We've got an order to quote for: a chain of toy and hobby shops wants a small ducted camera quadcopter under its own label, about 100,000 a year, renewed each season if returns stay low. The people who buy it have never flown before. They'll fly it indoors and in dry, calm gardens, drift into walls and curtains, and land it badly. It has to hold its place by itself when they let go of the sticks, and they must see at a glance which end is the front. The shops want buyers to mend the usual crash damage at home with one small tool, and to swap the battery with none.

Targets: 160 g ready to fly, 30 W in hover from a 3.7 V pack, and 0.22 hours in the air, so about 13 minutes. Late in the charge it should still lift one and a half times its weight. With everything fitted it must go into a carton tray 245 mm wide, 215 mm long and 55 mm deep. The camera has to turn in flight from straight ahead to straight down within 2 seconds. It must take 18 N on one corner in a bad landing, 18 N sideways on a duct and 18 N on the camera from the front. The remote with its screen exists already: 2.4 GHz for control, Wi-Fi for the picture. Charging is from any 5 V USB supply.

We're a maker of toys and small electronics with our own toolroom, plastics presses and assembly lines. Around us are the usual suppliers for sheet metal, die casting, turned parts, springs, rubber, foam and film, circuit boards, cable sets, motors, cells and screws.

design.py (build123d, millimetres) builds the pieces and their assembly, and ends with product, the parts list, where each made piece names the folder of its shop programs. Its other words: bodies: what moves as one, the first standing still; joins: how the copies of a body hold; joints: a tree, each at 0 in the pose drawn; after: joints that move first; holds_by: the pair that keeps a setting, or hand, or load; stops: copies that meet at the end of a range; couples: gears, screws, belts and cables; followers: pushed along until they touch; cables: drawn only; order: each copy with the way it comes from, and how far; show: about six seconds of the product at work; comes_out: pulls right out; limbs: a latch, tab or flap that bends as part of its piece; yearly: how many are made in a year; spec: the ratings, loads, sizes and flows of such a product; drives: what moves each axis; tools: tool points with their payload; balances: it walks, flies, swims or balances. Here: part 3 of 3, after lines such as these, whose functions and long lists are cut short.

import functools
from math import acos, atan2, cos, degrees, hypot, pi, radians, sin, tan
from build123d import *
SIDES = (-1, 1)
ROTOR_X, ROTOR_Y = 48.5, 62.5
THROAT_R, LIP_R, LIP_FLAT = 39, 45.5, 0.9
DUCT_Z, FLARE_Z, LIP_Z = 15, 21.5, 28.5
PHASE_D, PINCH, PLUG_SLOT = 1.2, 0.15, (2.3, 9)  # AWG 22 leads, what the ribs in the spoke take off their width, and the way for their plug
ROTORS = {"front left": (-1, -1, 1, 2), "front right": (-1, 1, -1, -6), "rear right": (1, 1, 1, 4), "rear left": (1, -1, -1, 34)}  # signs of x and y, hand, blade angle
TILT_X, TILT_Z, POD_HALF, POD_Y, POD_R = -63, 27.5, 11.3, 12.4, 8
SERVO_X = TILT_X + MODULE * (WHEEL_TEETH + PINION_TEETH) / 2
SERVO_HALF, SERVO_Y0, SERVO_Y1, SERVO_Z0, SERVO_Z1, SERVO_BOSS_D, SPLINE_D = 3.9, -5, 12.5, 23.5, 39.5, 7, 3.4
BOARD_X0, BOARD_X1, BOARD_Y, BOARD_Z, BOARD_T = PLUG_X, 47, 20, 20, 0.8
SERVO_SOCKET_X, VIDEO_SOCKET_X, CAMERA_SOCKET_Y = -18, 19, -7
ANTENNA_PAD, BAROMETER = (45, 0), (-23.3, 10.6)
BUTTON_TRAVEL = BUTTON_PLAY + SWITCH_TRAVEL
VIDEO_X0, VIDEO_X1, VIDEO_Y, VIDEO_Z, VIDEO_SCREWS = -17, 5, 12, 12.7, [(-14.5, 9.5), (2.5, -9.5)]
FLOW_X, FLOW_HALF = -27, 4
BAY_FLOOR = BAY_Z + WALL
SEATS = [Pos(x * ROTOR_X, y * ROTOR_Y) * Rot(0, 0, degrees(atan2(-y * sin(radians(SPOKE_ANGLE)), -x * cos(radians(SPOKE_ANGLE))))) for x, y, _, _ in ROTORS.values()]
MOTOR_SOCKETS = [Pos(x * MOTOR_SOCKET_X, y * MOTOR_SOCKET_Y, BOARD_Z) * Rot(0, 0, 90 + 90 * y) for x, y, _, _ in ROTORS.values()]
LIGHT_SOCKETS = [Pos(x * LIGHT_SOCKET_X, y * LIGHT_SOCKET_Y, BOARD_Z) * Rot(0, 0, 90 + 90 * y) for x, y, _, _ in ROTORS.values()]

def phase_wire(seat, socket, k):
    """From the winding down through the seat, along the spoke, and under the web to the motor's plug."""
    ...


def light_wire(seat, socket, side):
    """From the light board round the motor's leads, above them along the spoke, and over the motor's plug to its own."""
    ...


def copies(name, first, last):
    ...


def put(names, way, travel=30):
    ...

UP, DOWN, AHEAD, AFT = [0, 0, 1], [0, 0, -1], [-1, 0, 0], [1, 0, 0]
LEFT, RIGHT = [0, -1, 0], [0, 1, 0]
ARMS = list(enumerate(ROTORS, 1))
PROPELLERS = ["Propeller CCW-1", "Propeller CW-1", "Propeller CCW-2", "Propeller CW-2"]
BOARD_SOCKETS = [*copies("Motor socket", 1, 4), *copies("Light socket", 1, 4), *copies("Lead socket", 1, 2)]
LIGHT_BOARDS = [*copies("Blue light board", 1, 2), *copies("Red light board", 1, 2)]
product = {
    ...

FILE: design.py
    # VBAT, 3.7 V, 9 A in hover and 25 A peak: the 36 A cell, its tabs, a 30 A fuse and the protector's MOSFETs, which cut the output on a flat cell or a short, then blade socket and plug.
    # Charging, 5 V 1.3 A, with the pack taken out: micro USB, a step-down charger with thermistor and lamp, protection against overcharge.
    # VDRIVE, 0.03 A: VBAT behind a filter, for the four motor controllers. With the craft off they snooze on 0.04 mA together, about what the cell loses by itself.
    # +3V0, 0.05 A: a regulator from VBAT, for flight controller, gyroscope, barometer and radio. The power button turns it on; the flight controller holds it, and lands and lets go on a low cell.
    # +5V, 0.6 A: a switch that follows +3V0 and a step-up converter that works down to 2.5 V, for servo, video module and lights.
    # Motors, 6.1 A peak each, 5 A in a lead: a bridge of six MOSFETs on the main board, motor socket and plug, three AWG 22 leads. They commutate from back EMF: no encoder, no brake.
    # A controller shuts its bridge when the back EMF stays away, as on a blocked propeller. The four bridges lose 0.8 W in their channels in hover and 2.5 W at the peak.
    # Lights, 12 mA a blue and 14 mA a red one: a low-side switch on the main board, light socket and plug, two AWG 30 wires.
    # Tilt servo, 0.25 A on +5V: a pulse from the flight controller, lead plug 1, three wires. Its own potentiometer closes the loop.
    # Video module, 0.26 A on +5V with both cameras: lead plug 2, a four-core lead with the serial link. It feeds the cameras 3.3 V through their own cables.
    # Stop: a radio command through the control antenna; the flight controller then turns all four bridges off.
    # Motors and lights come with their plugs on. Beads of glue hold the antennas on the walls
    "cables": [
        *[{"d": PHASE_D, "finish": "black rubber", "through": phase_wire(seat, socket, k)} for seat, socket in zip(SEATS, MOTOR_SOCKETS) for k in (-1, 0, 1)],
        *[{"d": 0.6, "finish": f"{colour} rubber", "through": light_wire(seat, socket, side)}
          for seat, socket in zip(SEATS, LIGHT_SOCKETS) for side, colour in zip(SIDES, ("red", "black"))],
        *[{"d": 0.6, "finish": f"{colour} rubber", "through": [  # servo lead
            ["frame", [SERVO_X + 2, 0.7 * k + 5.4, SERVO_Z0], DOWN], ["frame", [-39.5, 0.7 * k + 5.4, 19], [1, 0, -0.8]], ["frame", [-34.5, 0.7 * k + 5.4, 14.6], AFT],
            ["frame", [-30, 0.7 * k + 4.4, 15.4], [1, -0.5, 0.5]], ["frame", [SERVO_SOCKET_X - 5.5, 1.5 * k - 0.75, BOARD_Z - 1], AFT]]} for k, colour in ((-1, "red"), (0, "brown"), (1, "orange"))],
        {"d": 1.2, "finish": "grey rubber", "through": [  # power and serial link to the video module, with a loop that lets the belly cover come off
            ["frame", [VIDEO_X1, 0, VIDEO_Z + 1.8], AFT], ["frame", [9.8, -4.8, 12.5], LEFT], ["frame", [15, -10, 10.5], AFT], ["frame", [20.2, -4.8, 10], RIGHT], ["frame", [20.2, 5, 10], RIGHT],
            ["frame", [14.4, 10.6, 11.5], AHEAD], ["frame", [8.5, 5, 16], [0, -1, 0.6]], ["frame", [VIDEO_SOCKET_X - 5.5, 0, BOARD_Z - 1], AFT]]},
        {"d": 1, "finish": "black rubber", "through": [  # front camera, through the hollow trunnion and the hatch, with a loop that lets the belly cover come off by 80
            ["pod", [TILT_X - 2.2, -2, TILT_Z], LEFT], ["pod", [TILT_X, -10.5, TILT_Z], LEFT], ["pod", [TILT_X, -13.8, TILT_Z], LEFT],
            ["frame", [TILT_X + 4.4, -18, TILT_Z], AFT], ["frame", [-49, -16.5, 24.5], [1, 0.3, -0.4]], ["frame", [-40.5, -7.8, 19.5], [1, 0.6, -0.7]],
            ["frame", [-34.5, -5.8, 14.5], [1, 0, -0.1]], ["frame", [-29, -7.5, 13.5], [1, -0.6, -0.4]], ["frame", [-18, -13.6, 10.5], AFT], ["frame", [1, -14.2, 10], AFT],
            ["frame", [4.3, -14.2, 13.3], UP], ["frame", [1, -14.2, 16.6], AHEAD], ["frame", [-20, -14.2, 16.2], AHEAD], ["frame", [-23.8, -10.6, 15.2], RIGHT],
            ["frame", [VIDEO_X0 - 2, CAMERA_SOCKET_Y, VIDEO_Z + 1.6], AFT]]},
        {"d": 0.3, "finish": "orange plastic", "through": [  # flat cable of the downward camera
            ["frame", [FLOW_X + FLOW_HALF, 0, BAY_FLOOR + 4.5], AFT], ["frame", [VIDEO_X0, 0, VIDEO_Z + 1.8], AFT]]},
        {"d": 0.7, "finish": "white rubber", "through": [  # control antenna, a quarter wave
            ["frame", [*ANTENNA_PAD, BOARD_Z + BOARD_T + 0.35], AFT], ["frame", [50.3, -5, 22], LEFT], ["frame", [50.3, -16, 22], LEFT], ["frame", [45.5, -21.3, 22], AHEAD], ["frame", [41.5, -21.6, 22], AHEAD]]},
        {"d": 0.7, "finish": "grey rubber", "through": [  # video antenna
            ["frame", [VIDEO_X1, 10, VIDEO_Z + BOARD_T], AFT], ["frame", [15, 14, 13], AFT], ["frame", [33, 14, 13], AFT]]},
    ],
    "order": [
        {"put": ["Duct frame-1"]},
        *[step for k, _ in ARMS for step in (
            put([*[f"Motor {part}-{k}" for part in ("base", "stator", "winding", "bell", "magnets", "shaft")], *copies("Motor bearing", 2 * k - 1, 2 * k)], UP),
            put(copies("Motor screw", 3 * k - 2, 3 * k), DOWN),
            {"group": f"foot {k}", "steps": [{"put": [f"Foot-{k}"]}, put(LIGHT_BOARDS[k - 1], UP)]}, put(f"@foot {k}", DOWN))],
        {"group": "pod", "steps": [{"put": ["Pod front-1"]}, put(["Camera module-1", "Camera lens-1"], AFT), put("Camera pad-1", AFT), put("Pod back-1", AFT), put(copies("Pod screw", 1, 4), AFT),
                                   put("Tilt gear-1", RIGHT), put("Gear screw-1", RIGHT)]},
        {"group": "servo", "steps": [{"put": ["Servo case-1", "Servo output-1"]}, put("Servo pinion-1", RIGHT), put("Pinion screw-1", RIGHT)]},
        {"group": "tilt drive", "steps": [{"put": ["@pod"]}, put("@servo", AFT)]},
        put("@tilt drive", UP, 40),
        {"group": "top", "steps": [{"put": ["Upper shell-1"]}, put("Top panel-1", UP), put(copies("Panel screw", 1, 2), UP), put("Panel post screw-1", DOWN)]},
        put("@top", UP, 40), put(copies("Shell screw", 1, 4), DOWN), put("Barometer pad-1", DOWN),
        {"group": "main board", "steps": [{"put": ["Main board-1"]}, put(BOARD_SOCKETS, DOWN), put(["Switch body-1", "Switch plunger-1"], DOWN), put("Battery plug-1", UP)]},
        put("@main board", DOWN), put(copies("Board screw", 1, 6), DOWN),
        *[{"put": [f"{kind} plug-{k}"], "path": [[0, way * y, 0], [0, 0, -20]]} for kind, way in (("Light", 3.7), ("Motor", 5.4)) for k, (_, y, _, _) in enumerate(ROTORS.values(), 1)],
        {"put": copies("Lead plug", 1, 2), "path": [[-5.4, 0, 0], [0, 0, -20]]},
        {"group": "belly", "steps": [{"put": ["Belly cover-1"]}, put(["Flow camera-1", "Video module-1", "Power button-1"], UP), put([*copies("Board screw", 7, 8), "Button screw-1"], UP),
                                     {"put": ["Camera plug-1"], "path": [[-2.7, 0, 0], [0, 0, 20]]}]},
        put("@belly", DOWN, 40), put(copies("Belly screw", 1, 4), DOWN),
        {"group": "battery board", "steps": [{"put": ["Battery board-1"]}, put("Battery socket-1", AHEAD)]},
        {"group": "cell", "steps": [{"put": ["Cell-1"]}, put("Cell insulator-1", AHEAD), put("@battery board", AHEAD)]},
        {"group": "pack", "steps": [{"put": ["Battery case-1"]}, put("Cell tape-1", UP), put("@cell", UP), put("Battery lid-1", UP), put("Tail cap-1", AFT)]},
        put("@pack", AFT, 100),
        put(PROPELLERS, UP), put(copies("Propeller screw", 1, 8), UP), put(copies("Guard", 1, 2), UP),
    ],
    "show": [
        {"move": {"power": BUTTON_TRAVEL}, "seconds": 0.3},
        {"move": {"power": 0}, "light": True, "seconds": 0.3},
        {"move": {name: 720 for name in ROTORS}, "seconds": 1.2, "steady": True},
        {"move": {**{name: 2520 for name in ROTORS}, "tilt": 90}, "seconds": 2, "steady": True},
        {"move": {**{name: 4320 for name in ROTORS}, "tilt": 0}, "seconds": 2, "steady": True},
    ],
    "spec": {"size": [192, 220, None], "volts": 3.7,
             "watts": 30, "run_hours": 0.22,
             "loads": [{"on": "Foot-1", "newtons": 18, "way": UP},  # ten times its weight: a landing on one foot, and knocks on a duct and on the camera
                       {"on": "Duct frame-1", "newtons": 18, "way": RIGHT, "at": [-ROTOR_X, -ROTOR_Y - LIP_R, LIP_Z - 0.5]},
                       {"on": "Pod front-1", "newtons": 18, "way": AFT}],
             "grams": 160},
}
